**Background**

Molecular biology labs extract and lyse samples in sealed 96-well deep well plates. They need a thermoshaker: a bench instrument that warms and mixes one such plate, and doesn't let condensate gather under its film. It stands among other instruments, often under a shelf, and runs for hours unattended.

**Goals**

- Shake from 300 to 1,200 rpm on a horizontal circle 1.5 to 3 mm across, equal at every well within 0.2 mm, without creeping over the bench.
- Hold any set temperature from 30 to 90 °C. Without a plate, it warms from 25 to 37 °C within 6 minutes.
- Keep the sealing film free of condensation.
- Let one hand load or remove the plate with less than 20 N. The lid opens with less than 10 N and stays where it is left.
- Show and set time, speed and temperature with the lid shut.
- Keep a 50 ml spill away from the electrics. The parts that a plate touches come off for cleaning without tools.

**Constraints**

- Plates: ANSI/SLAS 1 footprint (127.76 x 85.48 mm), ANSI/SLAS 4 wells at 9 mm pitch with round bottoms, 44 mm high, up to 0.3 kg filled.
- Supply: the lab's 12 V, 5 A adapter with a 5.5 x 2.1 mm barrel plug. No mains inside.
- Size with the lid shut, without the supply plug: at most 280 mm wide, 300 mm deep and 180 mm high. The lid must open under a shelf 350 mm above the bench.
- Mass: at most 6 kg, carried by two hands.
- Loads: 100 N pressed down on the plate's seat; 50 N on the lid's handle with the lid fully open.
- Environment: indoor bench, wiped with 70% ethanol.
- Volume: 1,000 a year.

# The design

**What the shaking asks**

I design for 250 to 1,400 rpm, to leave margin at both ends, and for a circle of 2 mm. At 1,400 rpm the shaft turns at 146.6 rad/s, so each kilogram on a 1 mm radius pulls with 146.6² x 0.001 = 21.5 N. I estimate the moving mass at 0.61 kg with an empty plate and 0.83 kg with a full one. That is up to 18 N, turning 23 times a second. The full plate alone pulls sideways with 0.3 x 21.5 = 6.5 N.

**Every well on the same circle**

One crank moves the platform but doesn't stop it from turning. Rubber mounts could hold it straight, but the corner wells lie 59 mm from the centre, and 0.2 degrees of twist there already uses up the 0.2 mm. I use three cranks with equal 1 mm throws. The driven one stands at (0, -10) and two idlers at (±55, 35). Together they form parallelograms, which keep the platform from turning.

Three rigid cranks would jam on small differences in throw or on heat growth. The idlers' pins are therefore 7.7 mm in 8 mm bearings and ride in hard O-rings, of 90 Shore A. Wave washers press the inner rings onto their shoulders, so that the platform doesn't knock.

Because the platform doesn't turn, the heater's cable needs no slip rings. It is tied to platform and chassis, with a braided loop between them.

**Motor beside the crank, not under it**

Direct drive saves a belt. But only 19.5 mm lie between chassis and cover, and the flat motor alone is 21 mm high, so plate and lid would have to rise. I set the motor through the chassis, 58 mm behind the crank, with a flat belt underneath. Pulleys of 40 and 16 mm, with a 0.6 mm belt, give 40.6 / 16.6 = 2.45. The 3,600 rpm motor can then drive the crank at 1,470 rpm, and a stalled platform only slips the belt.

**Weight against walking**

The counterweight is an 8 mm steel half disc of 26.5 mm radius. Less its hub, it has a moment of 11,100 mm³ x 8 mm x 0.00785 g/mm³ = 697 g mm, which balances 0.70 kg on the 1 mm throw. That suits a half-filled plate. At either extreme about 0.13 kg or less is left over, or 2.8 N, against some 23 N of grip (46 N of weight, friction 0.5).

The chassis is a 12 mm steel plate of about 2.3 kg. It is ballast, and it is thick enough to hold both bearings of each crank in one bore. A thin plate would need separate housings and separate ballast.

**Heat from below, and a warmer ceiling**

Warm air would suit any plate, but it would heat the whole hood as well. An aluminium block with 96 round seats touches the well bottoms directly, and the seats also take the plate's sideways pull. The block weighs about 0.14 kg, so 12 K takes 0.14 x 900 x 12 = 1,500 J, or about one minute at 27 W before losses.

The block stands on four small bosses in a tray of PBT-GF30, an insulating plastic that stands the heat. A sponge gasket, squeezed from 2 to 1.4 mm, shuts the heater's pocket against spills.

To keep the film dry, the surface above it must be warmer than the samples. A 2 mm aluminium ceiling with a 23 W foil hangs 7 mm above the plate, in a PBT-GF30 liner that keeps its heat from the outer shell. A 120 °C cut-out guards each heater.

**Holding the plate, and letting it go**

A clamp would need a second action. Two leaves of 0.4 mm spring strip press on the plate's short ends, and the plate snaps past them. I estimate 8 N to load and 11 N to remove.

For cleaning, four knurled screws free the tray. It lifts off four posts, whose tips also guide it back onto its blind-mate plug.

**Where a spill goes**

The well's floor falls 1.5 degrees to two spouts that pass through the cover. Collars and a kerb surround the posts and the plug. Up to the kerb's rim the well holds about 190 x 137 x 4.6 mm, a little over 100 ml, even with both spouts blocked.

**A lid that stays put**

A lift-off hood needs bench space and a loose cable. A hinged one with a plain spring balances at one or two angles only. Two torque hinges of 0.25 N m give 0.5 N m, against an estimated 0.39 N m from the lid's weight, so at nominal torque it stays at any angle. Torque hinges commonly vary by 20%, which could leave only 0.40 N m, so a stronger pair or a closer tolerance has to be specified.

At 100 degrees the lid lands on the rear bay, 22 mm behind its pins. There 50 N on the handle becomes 50 x 181 / 22 = 410 N. A 3 mm steel plate inside the rear wall takes that load and the hinge screws.

**Making a thousand a year**

- Body, cover and lid shell are injection moulded in PC-ABS, tray and liner in PBT-GF30. This forms bosses, collars and spouts in one shot, and asks for draft, even walls and cored bosses.
- Chassis and platform are laser-cut. Their bearing seats are then bored in one set-up, since a cut edge is no fit.
- The eccentrics are turned on two centres and ground. Posts, pulleys and knurled screws are turned.
- The block is milled and anodised, the clips are formed from strip, and the handle is investment cast. The other flat metal pieces are laser-cut, the keypad is embossed film, and foam and gasket are die-cut.
- Motor, bearings, hinges, heaters, sensors, switch, display, signs and connectors are bought.

**Order of assembly**

1. Fit inserts, switch, socket, panel and board to the body.
2. Build the drive on the chassis: bearings, eccentrics, counterweight, motor, pulleys and belt, then the platform with its posts.
3. Build the ceiling into the liner, and the liner into the lid.
4. Fit hinges and lid to the body, then the chassis from below.
5. Build block and tray, set them on the posts and fasten the knurled screws.
6. Close with cover and feet.

**Check against the brief**

| Target | Verdict |
|---|---|
| 300 to 1,200 rpm | Top speed met by the belt's ratio, 1,470 rpm; 300 rpm to be tested |
| Circle 1.5 to 3 mm | Met: 2 mm |
| Equal within 0.2 mm | To be tested hot, with a full plate; estimate 0.13 mm. Bearing play may add 0.1 mm, and soft O-rings could give by up to 0.15 mm to each side. The farthest wells lie 65 mm from the driven crank and the idlers 45 mm behind it, so that would be up to 2 x 0.15 x 65 / 45 = 0.43 mm across, together 0.53 mm. Rings of 90 Shore A have a modulus of about 20 MPa. Squeezed by a sixth, their 21 mm of length hold with about 0.8 x 20 x 21 / 2 = 170 N/mm. The load's 18 x 10 / (2 x 45) = 2 N on each idler then moves them by 0.012 mm, for a total of 0.1 + 2 x 0.012 x 65 / 45 = 0.13 mm |
| No creeping | To be tested; 2.8 N against 23 N |
| 30 to 90 °C | To be tested; designed for 25 to 100 °C |
| 25 to 37 °C in 6 minutes | To be tested; about 1 minute before losses |
| Dry film | To be tested |
| Plate under 20 N | To be tested; estimate 8 N in, 11 N out |
| Lid under 10 N, stays put | To be tested; estimate 4.9 N |
| Controls usable with lid shut | Met: sloping front panel |
| 50 ml spill | To be tested; the well holds about 100 ml. A spill on the tray could still run through the screw holes and down the posts, inside their collars, so each knurled screw has an O-ring let into the underside of its head, where the metal around it still clamps the tray |
| Cleaning without tools | Met: four knurled screws |
| Plate standards, 44 mm height | Met cold: nest 128.3 x 86.1 mm, seats at 9 mm pitch, 7 mm left above the plate. Not shown hot: from 25 to 90 °C a polypropylene plate grows by about 127.76 x 65 x 0.0001 = 0.8 mm, the tray by far less, and the nest has 0.5 mm of play. The play in nest and seats has to be worked out anew |
| 12 V, 5 A | Not shown: 58 W of 60 W at nominal ratings, but foils 10% strong would make it 63 W. The controller must cap the heaters' joint power; the heaters' tolerance is to be tested |
| 280 x 300 x 180 mm | Met: 246 x 266 x 155 |
| 350 mm shelf | Met: the handle swings to about 270 mm |
| 6 kg, two hands | Met: 4.7 kg, with a hollow for a hand in each side |
| 100 N on the seat | To be tested; on a front corner well it also pulls on one idler's clips, with (100 x 49.5 / 55 + 100 x 21.5 / 45) / 2 = 69 N |
| 50 N on the handle | Missed when free-standing: the body must be held, as some 12 N tips it backward. A bracket screwed to the bench must keep the front down at the full 50 N, which makes the shaker slower to move. Where it grips the body, whose front has no ledge, and how the mouldings bear its pull have to be worked out; strength to be tested, estimate 27 MPa in the shell, 140 MPa in the steel plate |
| 70% ethanol | To be tested on stressed plastic |
| Hours unattended | Not shown; at 1,400 rpm the cable's loop flexes 84,000 times an hour. The life of loop, belt and O-rings has to be worked out, and a way to keep the knurled screws tight on warm plastic, as they have no locking patch |
| 1,000 a year | Not costed |

I accept these weak spots, all but the first:

- There is no latch or interlock, so the platform can run with the lid open and a hand can reach the hot ceiling. A lid switch must stop the motor and both heaters. A dry place for it, its wiring and a circuit that cuts all three even when the controller fails have to be worked out. Ceiling and block cool slowly, so a hot-surface sign on the ceiling and one on the tray's front warn of them.
- The counterweight lies below the load, which leaves a small rocking couple.
- A full plate holds about 0.22 litres, which adds some 7 minutes of warming to 37 °C.
- Spills end up on the bench.
- V-bottomed plates need another block.
- The fully open lid reaches 56 mm behind the instrument.

The model that follows still lacks the lid switch and the bench bracket. Both hold up its release, as they keep people from harm.

design.py (build123d, millimetres) builds the pieces and their assembly, and ends with product, the parts list, where each made piece names the folder of its shop programs. Its other words: bodies: what moves as one, the first standing still; joins: how the copies of a body hold; joints: a tree, each at 0 in the pose drawn; after: joints that move first; holds_by: the pair that keeps a setting, or hand, or load; loose: taken away before the rest moves; stops: copies that meet at the end of a range; loops: pins that close a linkage; couples: gears, screws, belts and cables; followers: pushed along until they touch; springs: their two ends; order: each copy with the way it comes from, and how far; show: about six seconds of the product at work; comes_out: pulls right out; along: threaded on before the wire is fixed; prop: only held or worked on; pushed: stays until it is moved on; bends: pressed aside as the other moves; in_place: wound, tied or threaded where it sits; carries: the load of its use; yearly: how many are made in a year; spec: the ratings, loads, sizes and flows of such a product; harnesses: wires and cables with their ends, holds and runs, cut to length. Part 1 of 2:

FILE: design.py
"""Heated orbital shaker for one deep well plate: 250 to 1400 rpm on a 2 mm orbit, 25 to 100 C, 12 V."""
from functools import cache
from math import atan2, cos, degrees, radians, sin, sqrt, tan

from build123d import *


# Body and bottom cover. Heights are above the bench; the orbit's centre is at x = y = 0.
RIM_Z, WALL, DRAFT, ROOT_R = 6, 3, 4, 0.7
BODY_W, BODY_FRONT, BODY_REAR = 246, -155.5, 91
NOSE_R, FRONT_R, REAR_R, EDGE_R = 300, 42, 28, 10
SLOPE, KNEE, TAIL = 37, (-94, 72), (100, 76)
ARCH_Y, ARCH_TOP, ARCH_R = -14, 47.5, 88
SCOOP_X, SCOOP_R = 101, 12
WELL_W, WELL_FRONT, WELL_REAR, WELL_R, WELL_DRAFT, WELL_EDGE_R = 190, -74, 63, 16, 2, 4
WELL_Z, WELL_FALL, WELL_FOOT_R, SILL_Z = 63, 1.5, 2, 81.5  # the floor falls toward the spouts
SPOUTS, SPOUT_D, SPOUT_BORE = [(-52, -67), (52, -67)], 12, 9.2  # they lead spills down through the cover onto the bench
COLLAR_D, COLLAR_BORE, COLLAR_Z = 19, 15, 69  # keeps spills out of the post holes
PLUG_WAY, PLUG_WAY_Z = (14, 26), 67.5  # its kerb ends 1 mm under the block base
LID_CABLE, GROMMET_HOLE = (33, 73.5), (16, 7.5)  # passes a JST XH 4 housing
LID_REST_Y = 25  # two ribs in the well carry the shut lid
BODY_BOSSES = [(x, y) for y in (-42, 42) for x in (-84, 84)]
BAY, BAY_REAR, BAY_R, BAY_DRAFT = (90, 36), 106, 10, 1.5  # holds switch and socket, and stops the lid 22 mm behind its pins
SWITCH_X, JACK_X, INLET_Z, SWITCH_HOLE = -16, 14, 48, (19.8, 13)  # the switch's cut-out for a 3 mm wall
COVER_T, COVER_GAP, COVER_LIP = 2.5, 0.3, 7
VENTS, VENT, VENT_PITCH, VENT_COUNT = [(0, -108), (0, 50)], (3.5, 44), 7, 13  # under board and motor
FEET, FOOT_D = [(x, y) for y in (-62, 70) for x in (-84, 84)], 20
BUMPER_Y, BUMPER_D, COVER_RIB = -118, 12, (1.8, 14)  # two bumpers under ribs prop the nose

# Front panel, in the panel's own plane: u across, v up the slope from the keypad's top edge.
KEYPAD = (191, -67, 0, 215, 27, 13)
RECESS, RECESS_BEVEL, PANEL_T, FILM_T = 1.3, 40, 1.5, 0.3
KEYS = [(16.5 + 19 * i, -18 - 17.5 * j) for j in range(2) for i in range(4)]
KEY_D, KEY_H = 13, 0.7
KEY_HOLE, KEY_TOP, KEY_TRAVEL = 9, 0.5, 0.25  # the plungers end 0.2 under the film, so that a tall one isn't held down
DISPLAY_AT, WINDOW = (-44, -21), (63, 16.5, 3)
PANE, PANE_T, PANE_SEAT, PANEL_WINDOW = (71, 24.5, 3), 0.8, (71.4, 24.9, 3), (65, 18.5, 2)
DISPLAY_HOLES = [(u, v) for v in (-15.5, 15.5) for u in (-37.5, 37.5)]  # 16 x 2 module, 80 x 36
BOARD, BOARD_V, BOARD_T, BOARD_DEPTH, SPACER_H = (176, 49), -25.5, 1.6, 12, 4
STANDOFFS = [(-72, -44), (2, -12), (2, -44), (45, -28.5), (82, -12), (71, -44.5)]

# Lid, about the middle of its rim.
LID_AT, OPEN, STOP = (0, 2, 89), 68, 100
LID_W, LID_L, LID_R, LID_DRAFT, LID_T, LID_EDGE_R = 187, 155, 17, 3, 2.5, 12
LID_TOP = [(-80, 47), (10, 66), (80, 52)]
LID_SCREWS = [(-63, 59), (63, 59), (-84.5, -11), (84.5, -11)]
LID_SPACER_H = 30
LINER, LINER_Y, LINER_Z, LINER_T, LINER_R, LINER_DRAFT = (153, 113), -8, 6, 2, 2, 1.5
FLANGE_INSET, BEAD_H = 3.2, 2
LINER_NOTCH, LINER_NOTCH_Y, LINER_TIE_Z = 8, 65, 28  # for the lid's wires
CEILING, CEILING_Z, CEILING_T = (150, 110), 41, 2
CEILING_STUDS = [(x, LINER_Y + y) for y in (-49, 49) for x in (-69, 69)]
LID_FOIL, LID_SENSOR, CUT_OUT = (122, 80), (10, 5), (16, 7)
HANDLE_Z, HANDLE_SPAN, HANDLE_RISE, HANDLE_HOLES = 27, 110, 26, 106
HANDLE_MIDDLE, HANDLE_END = (4.5, 7.5), (8, 9)
HANDLE_TAP = (3.8, 4.6)  # depths tapped and drilled
HINGE_X, HINGE_Y, PIN_H, PIN_D, KNUCKLE_D, KNUCKLE_W = 60, 78.5, 4, 4, 6.6, 15
LEAF_W, LEAF_T, LEAF_PITCH, LEAF_EDGE = 30, 2, 19, 5
SILL_SCREW_Y, BACK_SCREW_V = 71.5, (6, 38)  # v runs up the lid's rear wall from its rim
BACK_PLATE, BACK_PLATE_T, BACK_PLATE_NOTCH = (150, 44), 3, (14, 5)  # it takes the hinges and the open stop
GUSSET, GUSSET_X, GUSSET_Y = (1, 26), 77.5, 66  # beside the back plate's ends, from the rear wall to the roof

# Plate and its nest: ANSI/SLAS 1 footprint, ANSI/SLAS 4 wells.
PLATE, PLATE_TOP, PLATE_H, PLATE_FLANGE, NEST = (127.76, 85.48), (125, 82.8), 44, 6.1, (128.3, 86.1)
PITCH, COLUMNS, ROWS = 9, 12, 8
SQUARE, BOTTOM_R, BOTTOM_Z = 8.2, 4.25, 2.5  # square wells with shared walls, down to a U bottom
BASE, BASE_R, BASE_T, BASE_Z, DECK_Z = (160, 120), 6, 2.5, 75, 84
PLATE_Z, NEST_Z = 79, 75.6  # the wells seat in the block, and the skirt hangs clear of the nest's floor
DRAINS, DRAIN_D = [(x, y) for y in (-26, 26) for x in (-59.5, 59.5)], 5  # in the nest's floor, outside the gasket
BELLY, BELLY_Z, GASKET_T = (101, 65), 71, 2  # the heater's pocket; its bosses stop the gasket's squeeze at 30%
BLOCK, BLOCK_R, BLOCK_Z, BLOCK_TOP = (109, 73), 2, 77, 85  # 1 mm clear all round in the least SBS skirt, 111 x 75
SEAT_R = 4.3
BLOCK_BOSSES, HEAD_SINK = [(x, y) for y in (-3 * PITCH, 3 * PITCH) for x in (-5 * PITCH, 5 * PITCH)], 1
BLOCK_TAP, SENSOR_AT, CUT_OUT_AT = (5.4, 6.2), (PITCH, PITCH), (PITCH, -PITCH)
SOCKET_X, SOCKET, SOCKET_MOUTH, PLUG_DEPTH, PLUG_FLOAT = -42, (7, 19), 64, 4, 0.3
BLOCK_WIRE_Z, FOIL_T, FOAM_T = 74, 0.5, 5
POSTS, POST_D, POST_THREAD = [(x, y) for y in (-50, 50) for x in (-68.5, 68.5)], 10, 8
PILOT_D, PILOT_H, PILOT_HOLE = 6.4, 6, 6.8  # the posts' ends guide the base onto its plug
KNOB_D, KNOB_H, KNOB_SHANK, KNOB_THREAD = 9.5, 7, 8, 6.5
KNOB_GROOVE, SEAL_D = (7.2, 4.8, 0.8), 6.8  # an O-ring, drawn as fitted, grips the groove's hub and seals the screw hole
SIGN, SIGN_T, TRAY_SIGN_Y, CEILING_SIGN_Y = (14, 12), 0.2, -57.5, -47  # hot-surface signs, in front of the plate
CLIP_W, CLIP_T, CLIP_RADII, CLIP_TIP_R, CLIP_HOLES = 20, 0.4, (1.6, 4, 10), 1.5, [(75, -5), (75, 5)]
CLIP_PATH = [(79, CLIP_T / 2), (65.5, CLIP_T / 2), (65.5, 13), (60.9, 22.5), (69, 35.5)]  # the nose is drawn into the plate that it presses on
CLIP_FREE = 10  # degrees of overbend at the knee, toward the plate: the free noses stand 121 apart, for SBS bodies from 122.5

# Toggle of the rocker switch, about its pivot: a sprung plunger rides over the fulcrum of a see-saw blade
ROCK, BLADE_TILT = 10, 12  # degrees to each side of the centre
STEM_D, STEM_L, PLUNGER_D, PLUNGER_L, PLUNGER_TIP_R, PLUNGER_TRAVEL = 5, 6.6, 3.4, 6, 1, 0.6
TOGGLE_D, TOGGLE_WIRE, TOGGLE_L, TOGGLE_SEAT = 2.6, 0.4, 6, 1.5  # the spring, as fitted
BLADE, FULCRUM_Z, SWITCH_FLOOR, TAB_PITCH = (9, 4, 0.5), -8.2, -10, 7
LUG_GAP, LUG_H = 6.2, 3  # the stem takes the blade along by two lugs, so that the contacts can't stick
TRUNNION, HORN = (2, 11.8), (0.6, 1, 2.6)  # the fulcrum's horns stand in notches of the blade

# Drive
THROW = 1
CRANKS = [(0, -10), (-55, 35), (55, 35)]  # the first is driven
CHASSIS, CHASSIS_Y, CHASSIS_Z, CHASSIS_T = (184, 148), 5, 28, 12
PLATFORM, PLATFORM_Z, PLATFORM_T = (151, 114), 52, 4
CLIP_ROOM_D, CLIP_ROOM_DEPTH = 30, 0.6  # spot faces for the fork that slides the upper E-clips home
LOOP_X, LOOP_W, TIE_PITCH = -62, 36, 9  # the block cable's loop, from a tie through the platform to one on the chassis
BEARING_BORE, BEARING_D, BEARING_W, FLANGE_D, FLANGE_T = 8, 16, 5, 18, 1.1  # F688
HOUSING_D, JOURNAL_D = 16.03, 7.988  # the load turns with the shafts: outer rings are bonded, inner rings slide on
FLOAT_D, O_RING, O_RING_GROOVE_W = 7.7, (5.5, 1.5), 2  # the idlers' pins ride in O-rings, which take up heat and unequal throws
SPOT_D, SPOT_DEPTH = 20, 0.5  # spot faces take the plate's own thickness out of the stack under the clips
SHOULDER_D, CHEEK_D, CHEEK_Z, SPIGOT_D, FLAT = 10, 13.97, (41.5, 50), 7.97, 0.7
GROOVE_D, GROOVE_W, E_CLIP_T, SHAFT_END = 6, 0.8, 0.7, 2.5  # DIN 6799
WAVE, WAVE_H = (10.5, 8.3), 0.4  # wave washers, as fitted, hold the inner rings on their shoulders, so that the platform can't rock
SHIM, SHIM_T = (14, 8), 0.2  # DIN 988; it seats the wave washer over the E-clip's mouth
WEIGHT_R, WEIGHT_HUB_R, WEIGHT_T, WEIGHT_Z = 26.5, 12.5, 8, 41.5  # balances 0.7 kg: platform, block and a half-filled plate
MOTOR_AT, MOTOR_D, MOTOR_H, MOTOR_SHAFT, MOTOR_HOLES = (0, 48), 42, 21, 4, [(-12.5, 0), (12.5, 0)]
BRACKET, BRACKET_T, BRACKET_SLOTS, MOTOR_SHIFT = (72, 30), 2, [(-29, 0), (29, 0)], 4
CHASSIS_TAPS = FEET + [(MOTOR_AT[0] + x, MOTOR_AT[1] + y) for x, y in BRACKET_SLOTS]
PULLEY_Z, PULLEY_W, CROWN, BELT_W, BELT_T = 10.5, 8, 0.15, 6, 0.6
BIG_PULLEY, SMALL_PULLEY = (40, 19, 15, 8, 4), (16, 12, 14, MOTOR_SHAFT, 3)  # rim, hub, height, bore, set screw

# Tie mounts: (x, y, turn) on the chassis, (x, y) under the well, (along, up) on the rear and right walls
ON_CHASSIS, UNDER_WELL = [(38, 8, 0), (36, -52, 0), (-30, -58, 0), (LOOP_X, -LOOP_W, 90)], [(86, 12), (86, -12)]
ON_REAR, ON_SIDE = [(66, 42), (66, 56)], [(30, 52), (-55, 52)]

HINGE_Z, SEAT_TIP = SILL_Z + PIN_H, PLATE_Z + BOTTOM_Z
LEAF_XS = [x + u for x in (-HINGE_X, HINGE_X) for u in (-LEAF_PITCH / 2, LEAF_PITCH / 2)]
HINGE_SCREWS = [(x, SILL_SCREW_Y) for x in LEAF_XS]
BACK_SCREWS = [(x, v) for v in BACK_SCREW_V for x in LEAF_XS]
CHASSIS_TOP, PLATFORM_TOP = CHASSIS_Z + CHASSIS_T, PLATFORM_Z + PLATFORM_T
LOWER_FACE, UPPER_FACE, CLIP_STACK = CHASSIS_Z - FLANGE_T, PLATFORM_Z - FLANGE_T + BEARING_W, WAVE_H + SHIM_T + E_CLIP_T
LOWER_GROOVE, UPPER_GROOVE = LOWER_FACE - CLIP_STACK, UPPER_FACE + CLIP_STACK - GROOVE_W
POST_H, TIE_HOLES = BASE_Z - PLATFORM_TOP, [(LOOP_X, -TIE_PITCH / 2), (LOOP_X, TIE_PITCH / 2)]
LID_BOSS_Z, LEDGE_Z = LINER_Z + LINER_T + LID_SPACER_H, CEILING_Z + CEILING_T
LID_PIN, OVER_WELLS = Vector(0, HINGE_Y, HINGE_Z) - Vector(LID_AT), (0, -LID_AT[1])
WELL_FLOOR = Plane(Pos(0, 0, WELL_Z) * Rot(WELL_FALL, 0, 0))
PANEL = Plane((0, *KNEE), (1, 0, 0), (0, -sin(radians(SLOPE)), cos(radians(SLOPE))))
LID_FRONT = Pos(0, -LID_L / 2 + HANDLE_Z * tan(radians(LID_DRAFT)), HANDLE_Z) * Rot(90 - LID_DRAFT, 0, 0)
LID_BACK = Rot(0, 0, 180) * Pos(0, -LID_L / 2) * Rot(90 - LID_DRAFT, 0, 0)
STEM, SEE_SAW = Rot(0, ROCK, 0), Pos(0, 0, FULCRUM_Z) * Rot(0, -BLADE_TILT, 0)
PLUNGER_TIP = (FULCRUM_Z * cos(radians(BLADE_TILT)) + BLADE[2] + PLUNGER_TIP_R) / cos(radians(ROCK + BLADE_TILT)) - PLUNGER_TIP_R
REAR_Y = BAY_REAR - (INLET_Z - RIM_Z) * tan(radians(BAY_DRAFT))
UP, DOWN = (Align.CENTER, Align.CENTER, Align.MIN), (Align.CENTER, Align.CENTER, Align.MAX)


def slab(size, r, z0, z1, taper=0, at=(0, 0), grow=0):
    """A round-cornered block that narrows from z0 to z1."""
    with BuildPart() as p:
        with BuildSketch(Plane((*at, z0))):
            RectangleRounded(size[0] + 2 * grow, size[1] + 2 * grow, r + grow)
        extrude(amount=z1 - z0)
        if taper:
            draft(p.faces().sort_by(Axis.Z)[1:-1], Plane.XY.offset(z0), taper if z1 > z0 else -taper)
    return p.part


def turned(outline):
    """A round piece from its (diameter, z) corners."""
    with BuildPart() as p:
        with BuildSketch(Plane.XZ):
            Polygon([(d / 2, z) for d, z in outline], align=None)
        revolve(axis=Axis.Z)
    return p.part


def pegs(places, d, z0, z1, taper=0):
    """Bosses or holes that narrow from z0 to z1."""
    peg = turned([(0, z0), (d, z0), (d - 2 * abs(z1 - z0) * tan(radians(taper)), z1), (0, z1)])
    return [Pos(*at) * peg for at in places]


def ring(d, bore, z0, z1):
    return turned([(bore, z0), (d, z0), (d, z1), (bore, z1)])


def floor_at(part, z, plane=Plane.XY):
    """The largest flat face at that height above the plane."""
    return part.faces().filter_by(plane).filter_by(lambda f: abs(plane.to_local_coords(f.center()).Z - z) < 0.01).sort_by(SortBy.AREA)[-1]


def blind_m3(tapped, drilled):
    return turned([(0, 0), (3, 0), (3, tapped), (2.5, tapped), (2.5, drilled), (0, drilled + 0.75)])


def bowed(width, front, back, nose_r, front_r, back_r, inset=0):
    """An outline with straight sides and back and a bowed front."""
    with BuildSketch() as s:
        with Locations((0, front + nose_r)):
            Circle(nose_r - inset)
        with Locations((0, back - inset)):
            Rectangle(width - 2 * inset, 2 * (back - front), align=(Align.CENTER, Align.MAX), mode=Mode.INTERSECT)
        fillet(s.vertices().group_by(Axis.Y)[0], front_r - inset)
        fillet(s.vertices().group_by(Axis.Y)[-1], back_r - inset)
    return s.sketch


def body_prism(inset, height):
    with BuildPart() as p:
        with BuildSketch(Plane.XY.offset(RIM_Z)):
            add(bowed(BODY_W, BODY_FRONT, BODY_REAR, NOSE_R, FRONT_R, REAR_R, inset))
        extrude(amount=height)
        draft(p.faces().sort_by(Axis.Z)[1:-1], Plane.XY.offset(RIM_Z), DRAFT)
    return p.part


def well(grow):
    """The hollow for block and lid; it runs out at the rear over the hinge sill."""
    length, low = 220, WELL_Z - 2 * WALL
    with BuildPart() as p:
        add(slab((WELL_W, length), WELL_R, low, 120, -WELL_DRAFT, (0, WELL_FRONT + length / 2), grow))
        split(bisect_by=WELL_FLOOR.offset(-grow))
        add(slab((BODY_W, length), 5, low, SILL_Z - grow, WELL_DRAFT, (0, WELL_REAR + length / 2), -grow), mode=Mode.SUBTRACT)
        fillet(floor_at(p, SILL_Z - grow).edges().sort_by(Axis.Y)[0], WELL_EDGE_R - grow)
        fillet(floor_at(p, -grow, WELL_FLOOR).edges() + floor_at(p, SILL_Z - grow).edges().filter_by(Axis.Y), WELL_FOOT_R + grow)
    return p.part


def bay(inset, top):
    return slab(BAY, BAY_R, RIM_Z, top, BAY_DRAFT, (0, BAY_REAR - BAY[1] / 2), -inset)


@cache
def body_form(inset):
    """The solid that lies inset below the body's skin."""
    foot, knee = [tuple(PANEL.from_local_coords((0, v, RECESS)))[1:] for v in (-100, 3)]
    with BuildPart() as p:
        add(body_prism(inset, 120))
        with BuildSketch(Plane.YZ):
            with BuildLine():
                ramp = Line(foot, knee)
                TangentArc(knee, TAIL, tangent=ramp % 1)
                Polyline(TAIL, (TAIL[0], -10), (foot[0], -10), foot)
            make_face()
            if inset:
                offset(amount=-inset)
        extrude(amount=BODY_W, both=True, mode=Mode.INTERSECT)
        ramp, crown = p.faces().filter_by(lambda f: f.normal_at().Z > 0.5)
        rim = [*ramp.edges(), *crown.edges()]
        fillet([e for e in rim if rim.count(e) == 1], EDGE_R - inset)
        skin, hollow = p.part, well(inset)
        add(hollow, mode=Mode.SUBTRACT)
        fillet(new_edges(skin, hollow, combined=p.part), WELL_EDGE_R - inset)
        with BuildPart() as stop:
            add(bay(inset, SILL_Z - inset))
            fillet(stop.edges().group_by(Axis.Z)[-1], WELL_EDGE_R - inset)
        for depth in (PANEL_T + inset, -2 * RECESS):
            with BuildSketch(PANEL.offset(-depth)):
                add(bowed(*KEYPAD, depth * tan(radians(RECESS_BEVEL)) - 0.3 - inset / cos(radians(RECESS_BEVEL))))
        loft(ruled=True, mode=Mode.SUBTRACT)
    return p.part


def arch(grow=0):
    with BuildPart() as p:
        with Locations((0, ARCH_Y, ARCH_TOP - ARCH_R)):
            Cylinder(ARCH_R + grow, 2 * BODY_W, rotation=(0, 90, 0))
    return p.part


def rear_holes():
    """For the rocker switch and the supply socket."""
    with BuildPart() as p:
        with BuildSketch(Plane.XZ.offset(WALL + 2 - REAR_Y)):
            with Locations((SWITCH_X, INLET_Z)):
                Rectangle(*SWITCH_HOLE)
            with Locations((JACK_X, INLET_Z)):
                Circle(4.25)
        extrude(amount=-60)
    return p.part


def in_floor(y):
    """The height of the middle of the well's floor."""
    return WELL_Z - WALL / 2 + y * tan(radians(WELL_FALL))


def make_body():
    with BuildPart() as p:
        add(body_form(0))
        add(body_form(WALL), mode=Mode.SUBTRACT)
        add(arch(), mode=Mode.SUBTRACT)
        for at in POSTS:
            add(pegs([at], COLLAR_D, in_floor(at[1]), COLLAR_Z, 2))
        add(slab(PLUG_WAY, 3, in_floor(0), PLUG_WAY_Z, 2, (SOCKET_X, 0), grow=2.5))
        for side in (-1, 1):
            add(slab((8, 3), 0.8, LID_AT[2], in_floor(LID_REST_Y), -0.7, (side * LID_W / 2, LID_REST_Y)))
        for at in BODY_BOSSES:
            add(pegs([at], 9, CHASSIS_TOP, in_floor(at[1]), -0.7))
            add(slab((2, 22), 0.6, in_floor(at[1]), CHASSIS_TOP + 4, 0.7, at))
        fillet([e for z in (-WALL, 0) for wire in floor_at(p, z, WELL_FLOOR).inner_wires() for e in wire.edges()], ROOT_R)
        add(pegs(SPOUTS, SPOUT_D, RIM_Z, in_floor(SPOUTS[0][1]), -0.6))
        add(pegs(SPOUTS, SPOUT_BORE, RIM_Z, WELL_Z, 0.6), mode=Mode.SUBTRACT)
        add(pegs(BODY_BOSSES, 5, CHASSIS_TOP, CHASSIS_TOP + 9), mode=Mode.SUBTRACT)
        for at in BODY_BOSSES:
            add(pegs([at], 4.8, CHASSIS_TOP + 9, in_floor(at[1]) - WALL / 2, 0.7), mode=Mode.SUBTRACT)
        add(pegs(POSTS, COLLAR_BORE, PLATFORM_TOP + 1, COLLAR_Z, -0.6), mode=Mode.SUBTRACT)
        add(slab(PLUG_WAY, 3, PLATFORM_TOP + 1, PLUG_WAY_Z, -1, (SOCKET_X, 0)), mode=Mode.SUBTRACT)
        with BuildSketch(Plane((*LID_CABLE, SILL_Z))):
            SlotOverall(*GROMMET_HOLE)
        extrude(amount=-WALL, mode=Mode.SUBTRACT)
        add(pegs(HINGE_SCREWS, 3.4, SILL_Z - WALL - 1, SILL_Z, -1), mode=Mode.SUBTRACT)
        add(rear_holes(), mode=Mode.SUBTRACT)
        for inset, depth in ((5, 0), (5.4, 6)):  # opening behind the panel, along the mould's pull
            with BuildSketch(PANEL.offset(-depth)):
                with Locations((0, -depth * tan(radians(SLOPE)))):
                    add(bowed(*KEYPAD, inset))
        loft(ruled=True, mode=Mode.SUBTRACT)
    return p.part


def scoops(grow):
    """The two hollows for the hands, behind the arches."""
    with BuildPart() as p:
        add(arch(grow))
        split(bisect_by=Plane((SCOOP_X - grow, 0, RIM_Z), z_dir=(1, 0, -tan(radians(DRAFT)))))
        fillet(p.faces().sort_by(Axis.X)[0].edges(), SCOOP_R + grow)
        mirror(about=Plane.YZ)
    return p.part


def make_bottom_cover():
    floor = RIM_Z + COVER_T
    with BuildPart() as p:
        add(body_prism(0, COVER_LIP))
        with BuildSketch(Plane.XY.offset(floor)):
            add(bowed(BODY_W, BODY_FRONT, BODY_REAR, NOSE_R, FRONT_R, REAR_R, WALL + COVER_GAP + COVER_T))
        extrude(amount=COVER_LIP, taper=-2, mode=Mode.SUBTRACT)
        add(scoops(COVER_T))
        add(body_prism(WALL + COVER_GAP, ARCH_TOP), mode=Mode.INTERSECT)
        add(scoops(0), mode=Mode.SUBTRACT)
        add(pegs(FEET, 9, CHASSIS_Z, floor, -0.7))
        for x, y in FEET[2:]:
            add(slab((COVER_RIB[0], y - BUMPER_Y), 0.5, floor, floor + COVER_RIB[1], 0.6, (x, (y + BUMPER_Y) / 2)))
        fillet(floor_at(p, floor).edges(), ROOT_R)
        add(bay(WALL + COVER_GAP, floor))
        add(pegs(FEET, 4.5, RIM_Z, CHASSIS_Z, -0.7) + pegs(SPOUTS, SPOUT_D + 2, RIM_Z, floor, -3), mode=Mode.SUBTRACT)
        with Locations(VENTS), GridLocations(VENT_PITCH, 0, VENT_COUNT, 1):
            add(slab(VENT, 1.4, RIM_Z, floor, -3), mode=Mode.SUBTRACT)
    return p.part


def panel_face():
    with BuildSketch() as s:
        add(bowed(*KEYPAD, 1.3))
        with Locations(DISPLAY_AT):
            RectangleRounded(*PANEL_WINDOW, mode=Mode.SUBTRACT)
        with Locations(KEYS):
            Circle(KEY_HOLE / 2, mode=Mode.SUBTRACT)
        with Locations(STANDOFFS):
            Circle(2.1, mode=Mode.SUBTRACT)
    return s.sketch


def make_panel():
    with BuildPart() as p:
        extrude(panel_face(), PANEL_T)
        add(slab(PANE_SEAT[:2], PANE_SEAT[2], PANEL_T - PANE_T, PANEL_T, at=DISPLAY_AT), mode=Mode.SUBTRACT)
    return p.part


def make_pane():
    return slab(PANE[:2], PANE[2], 0, PANE_T)


def keypad_face():
    with BuildSketch() as s:
        add(bowed(*KEYPAD))
        with Locations(DISPLAY_AT):
            RectangleRounded(*WINDOW, mode=Mode.SUBTRACT)
    return s.sketch


def key_domes(z):
    return pegs(KEYS, KEY_D + 2 * KEY_H, z, z + KEY_H, 45)


def make_keypad():
    with BuildPart() as p:
        extrude(keypad_face(), FILM_T)
        add(key_domes(FILM_T))
        add(key_domes(0), mode=Mode.SUBTRACT)
    return p.part


def make_control_board():
    """Its parts face into the body, so that its x runs against the panel's u."""
    with BuildPart() as p:
        add(slab(BOARD, 3, 0, BOARD_T, at=(0, BOARD_V)))
        with Locations([(-u, v) for u, v in STANDOFFS]):
            Hole(1.6)
        with Locations((-DISPLAY_AT[0], DISPLAY_AT[1])), Locations(DISPLAY_HOLES):
            Hole(1.35)
    return p.part


@cache
def lid_form(inset):
    with BuildPart() as p:
        add(slab((LID_W, LID_L), LID_R, 0, 75, LID_DRAFT, grow=-inset))
        with BuildSketch(Plane.YZ):
            with BuildLine():
                ThreePointArc(LID_TOP)
                Polyline(LID_TOP[2], (LID_TOP[2][0], -5), (LID_TOP[0][0], -5), LID_TOP[0])
            make_face()
            if inset:
                offset(amount=-inset)
        extrude(amount=LID_W, both=True, mode=Mode.INTERSECT)
        fillet(p.faces().sort_by(Axis.Z)[-1].edges(), LID_EDGE_R - inset)
    return p.part


def lid_moulding():
    with BuildPart() as bosses:
        add(pegs(LID_SCREWS, 7, LID_BOSS_Z, 70, -0.6))
        for x, y in LID_SCREWS[2:]:  # ribs tie the side bosses to the walls
            add(slab((8, 3), 0.3, LID_BOSS_Z + 1, 70, -1.5, (x + 4 * x / abs(x), y)))
        for x in (-GUSSET_X, GUSSET_X):
            add(slab(GUSSET, 0.3, LINER_Z + LINER_T + 1, 70, -0.55, (x, GUSSET_Y)))
        add(pegs(LID_SCREWS, 4, LID_BOSS_Z, LID_BOSS_Z + 6), mode=Mode.SUBTRACT)
        add(pegs(LID_SCREWS, 3.9, LID_BOSS_Z + 6, 70, 0.6), mode=Mode.SUBTRACT)
    with BuildPart() as p:
        add(lid_form(0))
        add(lid_form(LID_T) - bosses.part, mode=Mode.SUBTRACT)
    return p.part


def make_lid_shell():
    with BuildPart() as p:
        add(lid_moulding())
        with Locations(LID_FRONT), GridLocations(HANDLE_HOLES, 0, 2, 1):
            Hole(1.7, 2 * LID_T)
        with Locations(LID_BACK), Locations(BACK_SCREWS):
            Hole(1.7, 2 * LID_T)
    return p.part


def back_plate_face():
    with BuildSketch() as s:
        RectangleRounded(*BACK_PLATE, 2, align=(Align.CENTER, Align.MIN))
        with Locations((-LID_CABLE[0], 0)):
            RectangleRounded(BACK_PLATE_NOTCH[0], 2 * BACK_PLATE_NOTCH[1], 4, mode=Mode.SUBTRACT)
    return s.sketch


def make_back_plate():
    with BuildPart() as p:
        extrude(back_plate_face(), BACK_PLATE_T)
        with Locations(BACK_SCREWS):
            Hole(1.5)
    return p.part


def make_liner():
    """An insulating box with a beaded mouth; the heated ceiling hangs under its ledge."""
    mouth, top, at = LINER_Z - BEAD_H, LINER_Z + LINER_T, (0, LINER_Y)
    with BuildPart() as p:
        add(slab((LID_W, LID_L), LID_R, LINER_Z, top, 1, grow=-FLANGE_INSET))
        add(slab(LINER, LINER_R, LINER_Z, LEDGE_Z + LINER_T, LINER_DRAFT, at, LINER_T))
        add(slab(LINER, LINER_R, LINER_Z, mouth, LINER_DRAFT, at, LINER_T))
        add(slab(LINER, LINER_R, mouth, LEDGE_Z, LINER_DRAFT, at), mode=Mode.SUBTRACT)
        fillet(floor_at(p, mouth).edges() + floor_at(p, top).inner_wires().edges() + floor_at(p, LEDGE_Z + LINER_T).edges(), 0.9)
        add(slab(LID_FOIL, 2, LEDGE_Z, LEDGE_Z + LINER_T, 3, OVER_WELLS, grow=2), mode=Mode.SUBTRACT)
        add(pegs(CEILING_STUDS, 3.7, LEDGE_Z, LEDGE_Z + LINER_T, 1) + pegs(LID_SCREWS, 3.6, LINER_Z, top, -1), mode=Mode.SUBTRACT)
        with BuildSketch(Plane.XY.offset(LINER_Z)):
            with Locations((0, LID_L / 2 - FLANGE_INSET - BACK_PLATE_T - 0.7)):
                Rectangle(BACK_PLATE[0] + 1, 20, align=(Align.CENTER, Align.MIN))
            with Locations((LID_CABLE[0], LINER_NOTCH_Y)):
                RectangleRounded(LINER_NOTCH, 20, 3, align=(Align.CENTER, Align.MIN))
        extrude(amount=LINER_T, mode=Mode.SUBTRACT)
    return p.part


def make_ceiling():
    with BuildPart() as p:
        add(slab(CEILING, 1, 0, CEILING_T, at=(0, LINER_Y)))
        with Locations(CEILING_STUDS):
            Hole(1.5)
    return p.part


def handle_bow():
    """A bow of oval section that swells toward its feet on z = 0."""
    r = (HANDLE_SPAN ** 2 / 4 + HANDLE_RISE ** 2) / (2 * HANDLE_RISE)
    foot = degrees(atan2(HANDLE_SPAN / 2, r - HANDLE_RISE))
    with BuildPart() as p:
        for angle in range(-60, 61, 15):
            with BuildSketch(Plane(Pos(0, 0, HANDLE_RISE - r) * Rot(0, angle, 0) * Pos(0, 0, r) * Rot(0, 90, 0))):
                Ellipse(*[(m + (e - m) * (angle / foot) ** 2) / 2 for m, e in zip(HANDLE_MIDDLE, HANDLE_END)])
        loft()
        split(bisect_by=Plane.XY)
    return p.part


def make_handle():
    with BuildPart() as p:
        add(handle_bow())
        with GridLocations(HANDLE_HOLES, 0, 2, 1):
            add(blind_m3(*HANDLE_TAP), mode=Mode.SUBTRACT)
    return p.part


def make_block():
    """96 round seats to ANSI/SLAS 4, for the U bottoms of a square-well plate."""
    with BuildPart() as p:
        add(slab(BLOCK, BLOCK_R, BLOCK_Z, BLOCK_TOP))
        with Locations((0, 0, SEAT_TIP + SEAT_R)), GridLocations(PITCH, PITCH, COLUMNS, ROWS):
            Sphere(SEAT_R, mode=Mode.SUBTRACT)
        with Locations((0, 0, BLOCK_Z)):
            with Locations(SENSOR_AT):
                add(turned([(0, 0), (2.5, 0), (2.5, BLOCK_TAP[1]), (0, BLOCK_TAP[1] + 0.75)]), mode=Mode.SUBTRACT)
            with Locations(BLOCK_BOSSES):
                add(blind_m3(*BLOCK_TAP), mode=Mode.SUBTRACT)
    return p.part


def make_block_base():
    """An insulating tray; its upper pocket is the nest for an ANSI/SLAS 1 plate."""
    under, bottom = DECK_Z - BASE_T, BELLY_Z - BASE_T
    clip_holes = [(s * x, y) for x, y in CLIP_HOLES for s in (-1, 1)]
    with BuildPart() as p:
        add(slab(BASE, BASE_R, BASE_Z, DECK_Z, 1))
        fillet(p.edges().group_by(Axis.Z)[-1], 0.8)
        add(slab(BASE, BASE_R, BASE_Z, under, 1, grow=-BASE_T), mode=Mode.SUBTRACT)
        add(slab(NEST, 2.5, under, NEST_Z - BASE_T, 0.6, grow=BASE_T))
        add(slab(BELLY, 3, NEST_Z - BASE_T, bottom, 1, grow=BASE_T))
        add(pegs(POSTS, POST_D, BASE_Z, under, -0.6) + pegs(clip_holes, 6, BASE_Z + 1, under, -1))
        add(pegs(DRAINS, DRAIN_D + 3, BELLY_Z, NEST_Z, -1))  # drip rims
        add(slab(NEST, 1, NEST_Z, DECK_Z, -0.6), mode=Mode.SUBTRACT)
        add(slab(NEST, 1, DECK_Z - 0.8, DECK_Z, -45), mode=Mode.SUBTRACT)
        add(slab(BELLY, 3, BELLY_Z, NEST_Z, -1), mode=Mode.SUBTRACT)
        add(pegs(BLOCK_BOSSES, 7.5, BLOCK_Z, BELLY_Z, -1))
        fillet(floor_at(p, under).edges() + floor_at(p, BELLY_Z).edges(), ROOT_R)
        add(pegs(POSTS, PILOT_HOLE, under, BASE_Z, -0.6), mode=Mode.SUBTRACT)
        add(pegs(POSTS, 4.5, under, DECK_Z, -0.6) + pegs(clip_holes, 2.4, BASE_Z, DECK_Z), mode=Mode.SUBTRACT)
        with Locations(Plane.YX.offset(-bottom)), Locations([(y, x) for x, y in BLOCK_BOSSES]):
            CounterSinkHole(1.7, 3.4 + HEAD_SINK, BLOCK_Z - bottom, 90)
        add(pegs(DRAINS, DRAIN_D, BELLY_Z, NEST_Z, 1), mode=Mode.SUBTRACT)
        with Locations((SOCKET_X, 0, bottom)):
            Box(*SOCKET, BASE_T, align=UP, mode=Mode.SUBTRACT)
    return p.part


def make_plate_clip():
    with BuildPart() as p:
        with BuildLine(Plane.XZ) as line:
            FilletPolyline(CLIP_PATH, radius=[r + CLIP_T / 2 for r in CLIP_RADII])
        with BuildSketch(Plane(line.wire() @ 0, (0, 1, 0), line.wire() % 0)):
            Rectangle(CLIP_W, CLIP_T)
        sweep(path=line.wire())
        fillet(p.edges().group_by(SortBy.LENGTH)[0].group_by(Axis.Z)[-1], CLIP_TIP_R)
        add(pegs(CLIP_HOLES, 3.2, 0, CLIP_T), mode=Mode.SUBTRACT)
    return p.part


def knob_outline():
    groove, hub, depth = KNOB_GROOVE
    return [(0, -KNOB_SHANK), (3, -KNOB_SHANK), (4, 0.5 - KNOB_SHANK), (4, 0), (hub, 0), (hub, depth), (groove, depth), (groove, 0), (KNOB_D - 0.6, 0), (KNOB_D, 0.3), (KNOB_D, KNOB_H - 0.6), (KNOB_D - 1.2, KNOB_H), (0, KNOB_H)]


def make_knurled_screw():
    return turned(knob_outline())


def make_block_gasket():
    with BuildPart() as p:
        with BuildSketch():
            RectangleRounded(*BLOCK, BLOCK_R)
            RectangleRounded(*BELLY, 3, mode=Mode.SUBTRACT)
        extrude(amount=GASKET_T)
    return p.part


def make_block_insulation():
    """Its open bay takes the socket and the slack of the leads."""
    with BuildPart() as p:
        with BuildSketch():
            Rectangle(BELLY[0] - 2, BELLY[1] - 2)
            with Locations(BLOCK_BOSSES):
                RectangleRounded(12, 12, 1, mode=Mode.SUBTRACT)
            with Locations((-20, 4)):
                RectangleRounded(80, 38, 3, mode=Mode.SUBTRACT)
        extrude(amount=FOAM_T)
    return p.part


def make_lid_insulation():
    with BuildPart() as p:
        add(slab(LID_FOIL, 2, 0, FOAM_T, grow=1))
        add(slab((52, 30), 3, 0, FOAM_T, at=(15, 0)), mode=Mode.SUBTRACT)
    return p.part


def chassis_face():
    with BuildSketch() as s:
        with Locations((0, CHASSIS_Y)):
            RectangleRounded(*CHASSIS, 6)
        with Locations(MOTOR_AT):
            SlotCenterToCenter(MOTOR_SHIFT, MOTOR_D + 2, rotation=90, mode=Mode.SUBTRACT)
        with Locations(SPOUTS):
            RectangleRounded(SPOUT_D + 4, SPOUT_D + 4, 5, mode=Mode.SUBTRACT)
    return s.sketch


def make_chassis():
    with BuildPart() as p:
        extrude(chassis_face(), CHASSIS_T)
        with Locations((0, 0, CHASSIS_T)), Locations(CRANKS):
            CounterBoreHole(HOUSING_D / 2, SPOT_D / 2, SPOT_DEPTH)
        with Locations(BODY_BOSSES):
            Hole(2.25)
        with Locations(CHASSIS_TAPS):
            Hole(2)
    return p.part


def platform_face():
    with BuildSketch() as s:
        RectangleRounded(*PLATFORM, 7)
        with Locations((SOCKET_X, 0)):
            RectangleRounded(*[size + 2 * PLUG_FLOAT for size in SOCKET], 0.5, mode=Mode.SUBTRACT)
    return s.sketch


def make_platform():
    with BuildPart() as p:
        extrude(platform_face(), PLATFORM_T)
        with Locations((0, 0, PLATFORM_T)), Locations(CRANKS):
            CounterBoreHole(HOUSING_D / 2, CLIP_ROOM_D / 2, CLIP_ROOM_DEPTH)
        with Locations(POSTS + TIE_HOLES):
            Hole(2.25)
    return p.part


def pilot_outline():
    """(diameter, z) from the post's upper end down to its shoulder."""
    top = POST_H + PILOT_H
    return [(PILOT_D - 1.4, top), (PILOT_D, top - 1), (PILOT_D, POST_H), (POST_D, POST_H)]


def make_post():
    h, thread = POST_H + PILOT_H, POST_THREAD
    return turned([(4, 0), (POST_D, 0), *pilot_outline()[::-1], (4, h), (4, h - thread), (3.3, h - thread), (3.3, thread), (4, thread)])


def journal_outline(driven):
    """(diameter, z) from the lower end up to the cheek."""
    seat = CHASSIS_TOP - SPOT_DEPTH + FLANGE_T
    end = PULLEY_Z if driven else LOWER_FACE - SHAFT_END
    return [(SPIGOT_D - 0.8, end), (SPIGOT_D, end + 0.4), (SPIGOT_D, LOWER_GROOVE), (JOURNAL_D, LOWER_GROOVE + GROOVE_W), (JOURNAL_D, seat),
            (SHOULDER_D, seat), (SHOULDER_D, CHEEK_Z[0]), (CHEEK_D, CHEEK_Z[0]), (CHEEK_D, CHEEK_Z[1])]


def crank_pin_outline(driven):
    """(diameter, z) from the upper end down to the cheek."""
    d, seat, end = JOURNAL_D if driven else FLOAT_D, PLATFORM_Z - FLANGE_T, PLATFORM_TOP + SHAFT_END
    return [(d - 0.8, end), (d, end - 0.7), (d, seat), (SHOULDER_D, seat), (SHOULDER_D, CHEEK_Z[1])]


O_RING_Z = UPPER_FACE - BEARING_W / 2
SET_SCREW_Z = {"weight": WEIGHT_Z + WEIGHT_T / 2, "big": PULLEY_Z + (PULLEY_W + BIG_PULLEY[2]) / 2, "small": PULLEY_Z + (PULLEY_W + SMALL_PULLEY[2]) / 2}
FLATS, FLAT_W = [(CHEEK_D / 2 - FLAT, SET_SCREW_Z["weight"]), (SPIGOT_D / 2 - FLAT, SET_SCREW_Z["big"])], 5


def eccentric(driven):
    with BuildPart() as p:
        for x, outline, groove in ((0, journal_outline(driven), LOWER_GROOVE), (THROW, crank_pin_outline(driven), UPPER_GROOVE)):
            with Locations((x, 0)):
                add(turned([(0, outline[0][1]), *outline, (0, outline[-1][1])]))
                add(ring(SHOULDER_D, GROOVE_D, groove, groove + GROOVE_W), mode=Mode.SUBTRACT)
        if driven:
            with Locations([(x, 0, z) for x, z in FLATS]):
                Box(2, CHEEK_D, FLAT_W, align=(Align.MIN, Align.CENTER, Align.CENTER), mode=Mode.SUBTRACT)
        else:
            with Locations((THROW, 0, O_RING_Z)):
                add(ring(SHOULDER_D, O_RING[0], -O_RING_GROOVE_W / 2, O_RING_GROOVE_W / 2), mode=Mode.SUBTRACT)
    return p.part


def make_drive_eccentric():
    return eccentric(True)


def make_idler_eccentric():
    return eccentric(False)


def make_counterweight():
    with BuildPart() as p:
        with BuildSketch() as s:
            Circle(WEIGHT_R)
            split(bisect_by=Plane.YZ, keep=Keep.BOTTOM)
            Circle(WEIGHT_HUB_R)
            fillet(s.vertices().filter_by_position(Axis.X, -1, 1), 2)
        extrude(amount=WEIGHT_T)
        Hole(round(CHEEK_D) / 2)
        with Locations(Plane((WEIGHT_HUB_R, 0, WEIGHT_T / 2), z_dir=(1, 0, 0))):
            Hole(2, WEIGHT_HUB_R)
    return p.part


def pulley_outline(rim, hub, h):
    """(diameter, z) from the hub's end over the crowned rim."""
    return [(hub - 0.6, h), (hub, h - 0.3), (hub, PULLEY_W), (rim - 2 * CROWN, PULLEY_W), (rim, PULLEY_W - 2), (rim, 2), (rim - 2 * CROWN, 0)]


def pulley(rim, hub, h, bore, screw):
    with BuildPart() as p:
        add(turned([(bore, h), *pulley_outline(rim, hub, h), (bore, 0)]))
        with Locations(Plane((hub / 2, 0, (PULLEY_W + h) / 2), z_dir=(1, 0, 0))):
            Hole(screw / 2, hub / 2)
    return p.part


def make_shaft_pulley():
    return pulley(*BIG_PULLEY)


def make_motor_pulley():
    return pulley(*SMALL_PULLEY)


def make_motor_bracket():
    with BuildPart() as p:
        with BuildSketch():
            RectangleRounded(*BRACKET, 4)
            Circle(5.2, mode=Mode.SUBTRACT)
            with Locations(MOTOR_HOLES):
                Circle(1.7, mode=Mode.SUBTRACT)
            with Locations(BRACKET_SLOTS):  # they set the belt's tension
                SlotCenterToCenter(MOTOR_SHIFT, 4.5, rotation=90, mode=Mode.SUBTRACT)
        extrude(amount=BRACKET_T)
    return p.part


# Bought parts
def make_deep_well_plate():
    squares, wall = BOTTOM_Z + BOTTOM_R, PITCH - SQUARE
    with BuildPart() as p:
        add([slab(PLATE, 2, 0, PLATE_FLANGE), slab(PLATE_TOP, 1.6, PLATE_FLANGE, PLATE_H)])
        add(slab(PLATE_TOP, 1.6, 0, PLATE_H - 1, grow=-1), mode=Mode.SUBTRACT)
        with BuildSketch(Plane.XY.offset(squares)):
            Rectangle(COLUMNS * PITCH + wall, ROWS * PITCH + wall)
            with GridLocations(0, 6 * PITCH, 1, 2):
                Rectangle(PLATE_TOP[0] - 1, wall)
            with GridLocations(2 * PITCH, 0, 6, 1):
                Rectangle(wall, PLATE_TOP[1] - 1)
        extrude(amount=PLATE_H - squares)
        with Locations((0, 0, squares)), GridLocations(PITCH, PITCH, COLUMNS, ROWS):
            Sphere(BOTTOM_R, arc_size2=0, align=DOWN)
            Sphere(BOTTOM_R - 0.6, mode=Mode.SUBTRACT)
            with Locations((0, 0, wall)):
                Box(SQUARE, SQUARE, PLATE_H, align=UP, mode=Mode.SUBTRACT)
    return p.part


def make_hinge_base():
    """The fixed half of a torque hinge, about its pin."""
    holes = SILL_SCREW_Y - HINGE_Y
    with BuildPart() as p:
        with BuildSketch(Plane.XY.offset(-PIN_H)):
            Rectangle(LEAF_W, LEAF_EDGE - holes, align=(Align.CENTER, Align.MAX))
            with Locations((0, holes)), GridLocations(LEAF_PITCH, 0, 2, 1):
                Circle(1.7, mode=Mode.SUBTRACT)
        extrude(amount=LEAF_T)
        Cylinder(KNUCKLE_D / 2, LEAF_W, rotation=(0, 90, 0))
        Box(KNUCKLE_W + 0.2, KNUCKLE_D + 0.6, 2 * PIN_H, mode=Mode.SUBTRACT)
        Cylinder(PIN_D / 2, LEAF_W, rotation=(0, 90, 0))
    return p.part


def make_hinge_leaf():
    """The moving half, as it lies on the lid's rear wall."""
    pin = (LID_BACK.inverse() * Pos(LID_PIN)).position
    with BuildPart() as p:
        with BuildSketch():
            Rectangle(LEAF_W, BACK_SCREW_V[0] + LEAF_EDGE, align=(Align.CENTER, Align.MIN))
            Rectangle(KNUCKLE_W, -pin.Y, align=(Align.CENTER, Align.MAX))
            with Locations((0, BACK_SCREW_V[0])), GridLocations(LEAF_PITCH, 0, 2, 1):
                Circle(1.7, mode=Mode.SUBTRACT)
        extrude(amount=LEAF_T)
        with Locations(pin):
            Cylinder(KNUCKLE_D / 2, KNUCKLE_W, rotation=(0, 90, 0))
            Cylinder(PIN_D / 2, KNUCKLE_W, rotation=(0, 90, 0), mode=Mode.SUBTRACT)
    return p.part


def make_grommet():
    with BuildPart() as p:
        for rim, z, h in ((2, -WALL - 1.5, 1.5), (0, -WALL, WALL), (1, 0, 1.5)):
            with BuildSketch(Plane.XY.offset(z)):
                SlotOverall(*[size + 2 * rim for size in GROMMET_HOLE])
            extrude(amount=h)
        Hole(2)
    return p.part


def make_belt():
    """About the shaft pulley, with the motor toward +y."""
    span = MOTOR_AT[1] - CRANKS[0][1]
    lean = (BIG_PULLEY[0] - SMALL_PULLEY[0]) / 2 / span
    with BuildPart() as p:
        with BuildSketch():
            for t, mode in ((BELT_T, Mode.ADD), (0, Mode.SUBTRACT)):
                big, small = BIG_PULLEY[0] / 2 + t, SMALL_PULLEY[0] / 2 + t
                (ax, ay), (bx, by) = [(r * sqrt(1 - lean ** 2), y + r * lean) for r, y in ((big, 0), (small, span))]
                with BuildLine():
                    ThreePointArc((-ax, ay), (0, -big), (ax, ay))
                    Line((ax, ay), (bx, by))
                    ThreePointArc((bx, by), (0, span + small), (-bx, by))
                    Line((-bx, by), (-ax, ay))
                make_face(mode=mode)
        extrude(amount=BELT_W)
    return p.part


def make_motor():
    with BuildPart() as p:
        add(turned([(4.1, -1.5), (10, -1.5), (10, 0), (MOTOR_D, 0), (MOTOR_D, MOTOR_H), (0, MOTOR_H), (0, 16), (4.1, 16)]))
        add(pegs(MOTOR_HOLES, 3, 0, 5), mode=Mode.SUBTRACT)
    return p.part


def make_motor_shaft():
    with BuildPart() as p:
        add(ring(MOTOR_SHAFT - 0.01, 0, PULLEY_Z - CHASSIS_Z, 16))
        with Locations((MOTOR_SHAFT / 2, 0, -3)):
            Box(1, MOTOR_SHAFT, 20, align=DOWN, mode=Mode.SUBTRACT)
    return p.part


def ball_track(grow=0):
    middle = BEARING_W / 2 - FLANGE_T
    return ring(13 + 2 * grow, 10, middle - 1 - grow, middle + 1 + grow)


def make_outer_ring():
    """The flange's seat is z = 0."""
    top = BEARING_W - FLANGE_T
    return turned([(10.7, 0.3 - FLANGE_T), (14, 0.3 - FLANGE_T), (14, -FLANGE_T), (FLANGE_D, -FLANGE_T), (FLANGE_D, 0), (BEARING_D, 0),
                   (BEARING_D, top), (14, top), (14, top - 0.3), (10.7, top - 0.3)]) - ball_track(0.02)


def make_inner_ring():
    return ring(10.6, BEARING_BORE, -FLANGE_T, BEARING_W - FLANGE_T) + ball_track()


def make_e_clip():
    with BuildPart() as p:
        add(ring(12, GROOVE_D, 0, E_CLIP_T))
        Box(10, 5.2, 2, align=(Align.MIN, Align.CENTER, Align.CENTER), mode=Mode.SUBTRACT)
    return p.part


def make_display():
    """It stands on its pin header at z = 0."""
    with BuildPart() as p:
        add([slab((80, 36), 1, SPACER_H, SPACER_H + BOARD_T), slab((71, 24), 1, SPACER_H + BOARD_T, 10.2)])
        add(slab((40.6, 2.5), 0.2, 0, SPACER_H, at=(-13, 15.5)))
        with Locations(DISPLAY_HOLES):
            Hole(1.4)
    return p.part


def make_key_switch():
    with BuildPart() as p:
        Box(6, 6, 3.5, align=UP)
        add(ring(3.6, 0, 1 - KEY_TRAVEL, 3.5), mode=Mode.SUBTRACT)
    return p.part

def make_power_switch():
    with BuildPart() as p:
        Box(21, 15, 2, align=UP)
        Box(19, 12.7, 11, align=DOWN)
        with Locations((0, 0, -WALL - 0.05)):
            Box(20.8, 4, 1, align=DOWN)
        with GridLocations(TAB_PITCH, 0, 2, 1):
            Box(0.8, 4.8, 17, align=DOWN)
        Box(16.8, 10.2, -2 * SWITCH_FLOOR, mode=Mode.SUBTRACT)
        with BuildSketch(Plane.XZ):  # the blade's rest, fulcrum and fixed contact; the last two lead to the tabs, and are one with the case
            for x in (-TAB_PITCH / 2, 0, TAB_PITCH / 2):
                Polygon((x - 0.6, SWITCH_FLOOR), (x + 0.6, SWITCH_FLOOR), (x, FULCRUM_Z - abs(x) * tan(radians(BLADE_TILT))), align=None)
        extrude(amount=BLADE[1] / 2, both=True)
        with Locations((0, 0, SWITCH_FLOOR)), GridLocations(0, BLADE[1], 1, 2):
            Box(*HORN, align=UP)
        Cylinder(TRUNNION[0] / 2 + 0.05, TRUNNION[1] + 0.2, rotation=(90, 0, 0), mode=Mode.SUBTRACT)
    return p.part


def make_rocker():
    with BuildPart() as p:
        with BuildSketch(Plane.XZ):
            Polygon((-7, -2), (7, -2), (7.8, 2.2), (0, 3), (-6.6, 5), align=None)
        extrude(amount=5.05, both=True)
        Cylinder(TRUNNION[0] / 2, TRUNNION[1], rotation=(90, 0, 0))
        with Locations(STEM):
            Cylinder(STEM_D / 2, STEM_L, align=DOWN)
            add(ring(PLUNGER_D + 0.1, 0, -STEM_L, TOGGLE_SEAT), mode=Mode.SUBTRACT)
    return p.part


def make_rocker_plunger():
    """A round-tipped cup for the spring, along the rocker's stem."""
    ball, top = PLUNGER_TIP + PLUNGER_TIP_R, PLUNGER_TIP + PLUNGER_L
    with BuildPart() as p:
        add(ring(2 * PLUNGER_TIP_R, 0, PLUNGER_TIP, top))
        fillet(p.edges().sort_by(Axis.Z)[0], PLUNGER_TIP_R)
        add(ring(PLUNGER_D, 0, ball + 1, top))
        add(ring(TOGGLE_D + 0.1, 0, TOGGLE_SEAT - TOGGLE_L, top), mode=Mode.SUBTRACT)
    return p.part


def make_contact_blade():
    """It rocks about the middle of its underside."""
    with BuildPart() as p:
        Box(*BLADE, align=UP)
        with GridLocations(LUG_GAP + BLADE[2], 0, 2, 1):
            Box(BLADE[2], BLADE[1] / 2, LUG_H, align=UP)
        with GridLocations(0, BLADE[1], 1, 2):
            Box(HORN[0] + 0.3, HORN[1] + 0.2, BLADE[2], align=UP, mode=Mode.SUBTRACT)
    return p.part


def make_jack():
    return turned([(0, -13), (6.5, -13), (6.5, -8), (8, -8), (8, 0), (10, 0), (10, 2), (5.7, 2), (5.7, -8), (2, -8), (2, 1), (0, 1)])


def make_block_socket():
    with BuildPart() as p:
        add([slab(SOCKET, 0.2, SOCKET_MOUTH, BELLY_Z), slab(SOCKET, 0.2, BELLY_Z, BELLY_Z + 1.5, grow=1.5)])
        with Locations((0, 0, BELLY_Z - BASE_T - 0.05)):
            Box(4, SOCKET[1] + 1, 1, align=DOWN)
        add(slab(SOCKET, 1, SOCKET_MOUTH, SOCKET_MOUTH + PLUG_DEPTH + 0.5, grow=-0.8), mode=Mode.SUBTRACT)
        add(pegs([(0, 2.5 * (i - 2.5)) for i in range(6)], 1, BELLY_Z, BLOCK_WIRE_Z + 0.5))
    return p.part


def make_block_plug():
    with BuildPart() as p:
        add([slab(SOCKET, 0.2, PLATFORM_Z - 1, SOCKET_MOUTH - 0.5), slab(SOCKET, 0.2, PLATFORM_TOP, PLATFORM_TOP + 1.5, grow=1.5)])
        with Locations((0, 0, PLATFORM_Z - 1)):
            Box(4, SOCKET[1] + 1.8, 0.95, align=UP)
        add(slab(SOCKET, 2, PLATFORM_TOP, SOCKET_MOUTH + PLUG_DEPTH, grow=-0.9))
        chamfer(p.edges().group_by(Axis.Z)[-1], 0.8)
    return p.part


def foil(size, at):
    """A heater with its leads' pad at that place, between a window for the cut-out and one for the sensor."""
    with BuildPart() as p:
        with BuildSketch():
            RectangleRounded(*size, 2)
            with Locations(at), GridLocations(0, 2 * PITCH, 1, 2):
                RectangleRounded(CUT_OUT[0] + 2, CUT_OUT[1] + 2, 2, mode=Mode.SUBTRACT)
        extrude(amount=FOIL_T)
        add(slab((8, 6), 1, 0, 3.5, at=at))
    return p.part


def make_block_heater():
    with BuildPart() as p:
        add(foil([size - 2 for size in BELLY], (SENSOR_AT[0], 0)))
        with Locations(BLOCK_BOSSES):
            Hole(6)
    return p.part


def make_lid_spacer():
    with BuildPart() as p:
        add([nut(3, 5.5, LID_SPACER_H), ring(3, 0, 8, LID_SPACER_H + 6)])
    return p.part


def make_hot_sign():
    """A triangle that stands on y = 0, with its point toward +y."""
    width, height = SIGN
    with BuildPart() as p:
        with BuildSketch() as s:
            Polygon((-width / 2, 0), (width / 2, 0), (0, height), align=None)
            fillet(s.vertices(), 1)
        extrude(amount=SIGN_T)
    return p.part


def make_tie_mount():
    with BuildPart() as p:
        add([slab((12.5, 12.5), 1, 0, 1), slab((4, 7), 0.5, 1, 3.5)])
        with Locations((0, 0, 1)):
            Box(5, 3.4, 1.5, align=UP, mode=Mode.SUBTRACT)
    return p.part


def screw(d, length, head_d, head_h):
    with BuildPart() as p:
        add(turned([(0, -length), (d, -length), (d, 0), (head_d, 0), (head_d, head_h / 3), (0.6 * head_d, head_h), (0, head_h)]))
        with BuildSketch(Plane.XY.offset(head_h)):
            RegularPolygon(d / 3, 6, major_radius=False)
        extrude(amount=-head_h / 2, mode=Mode.SUBTRACT)
    return p.part
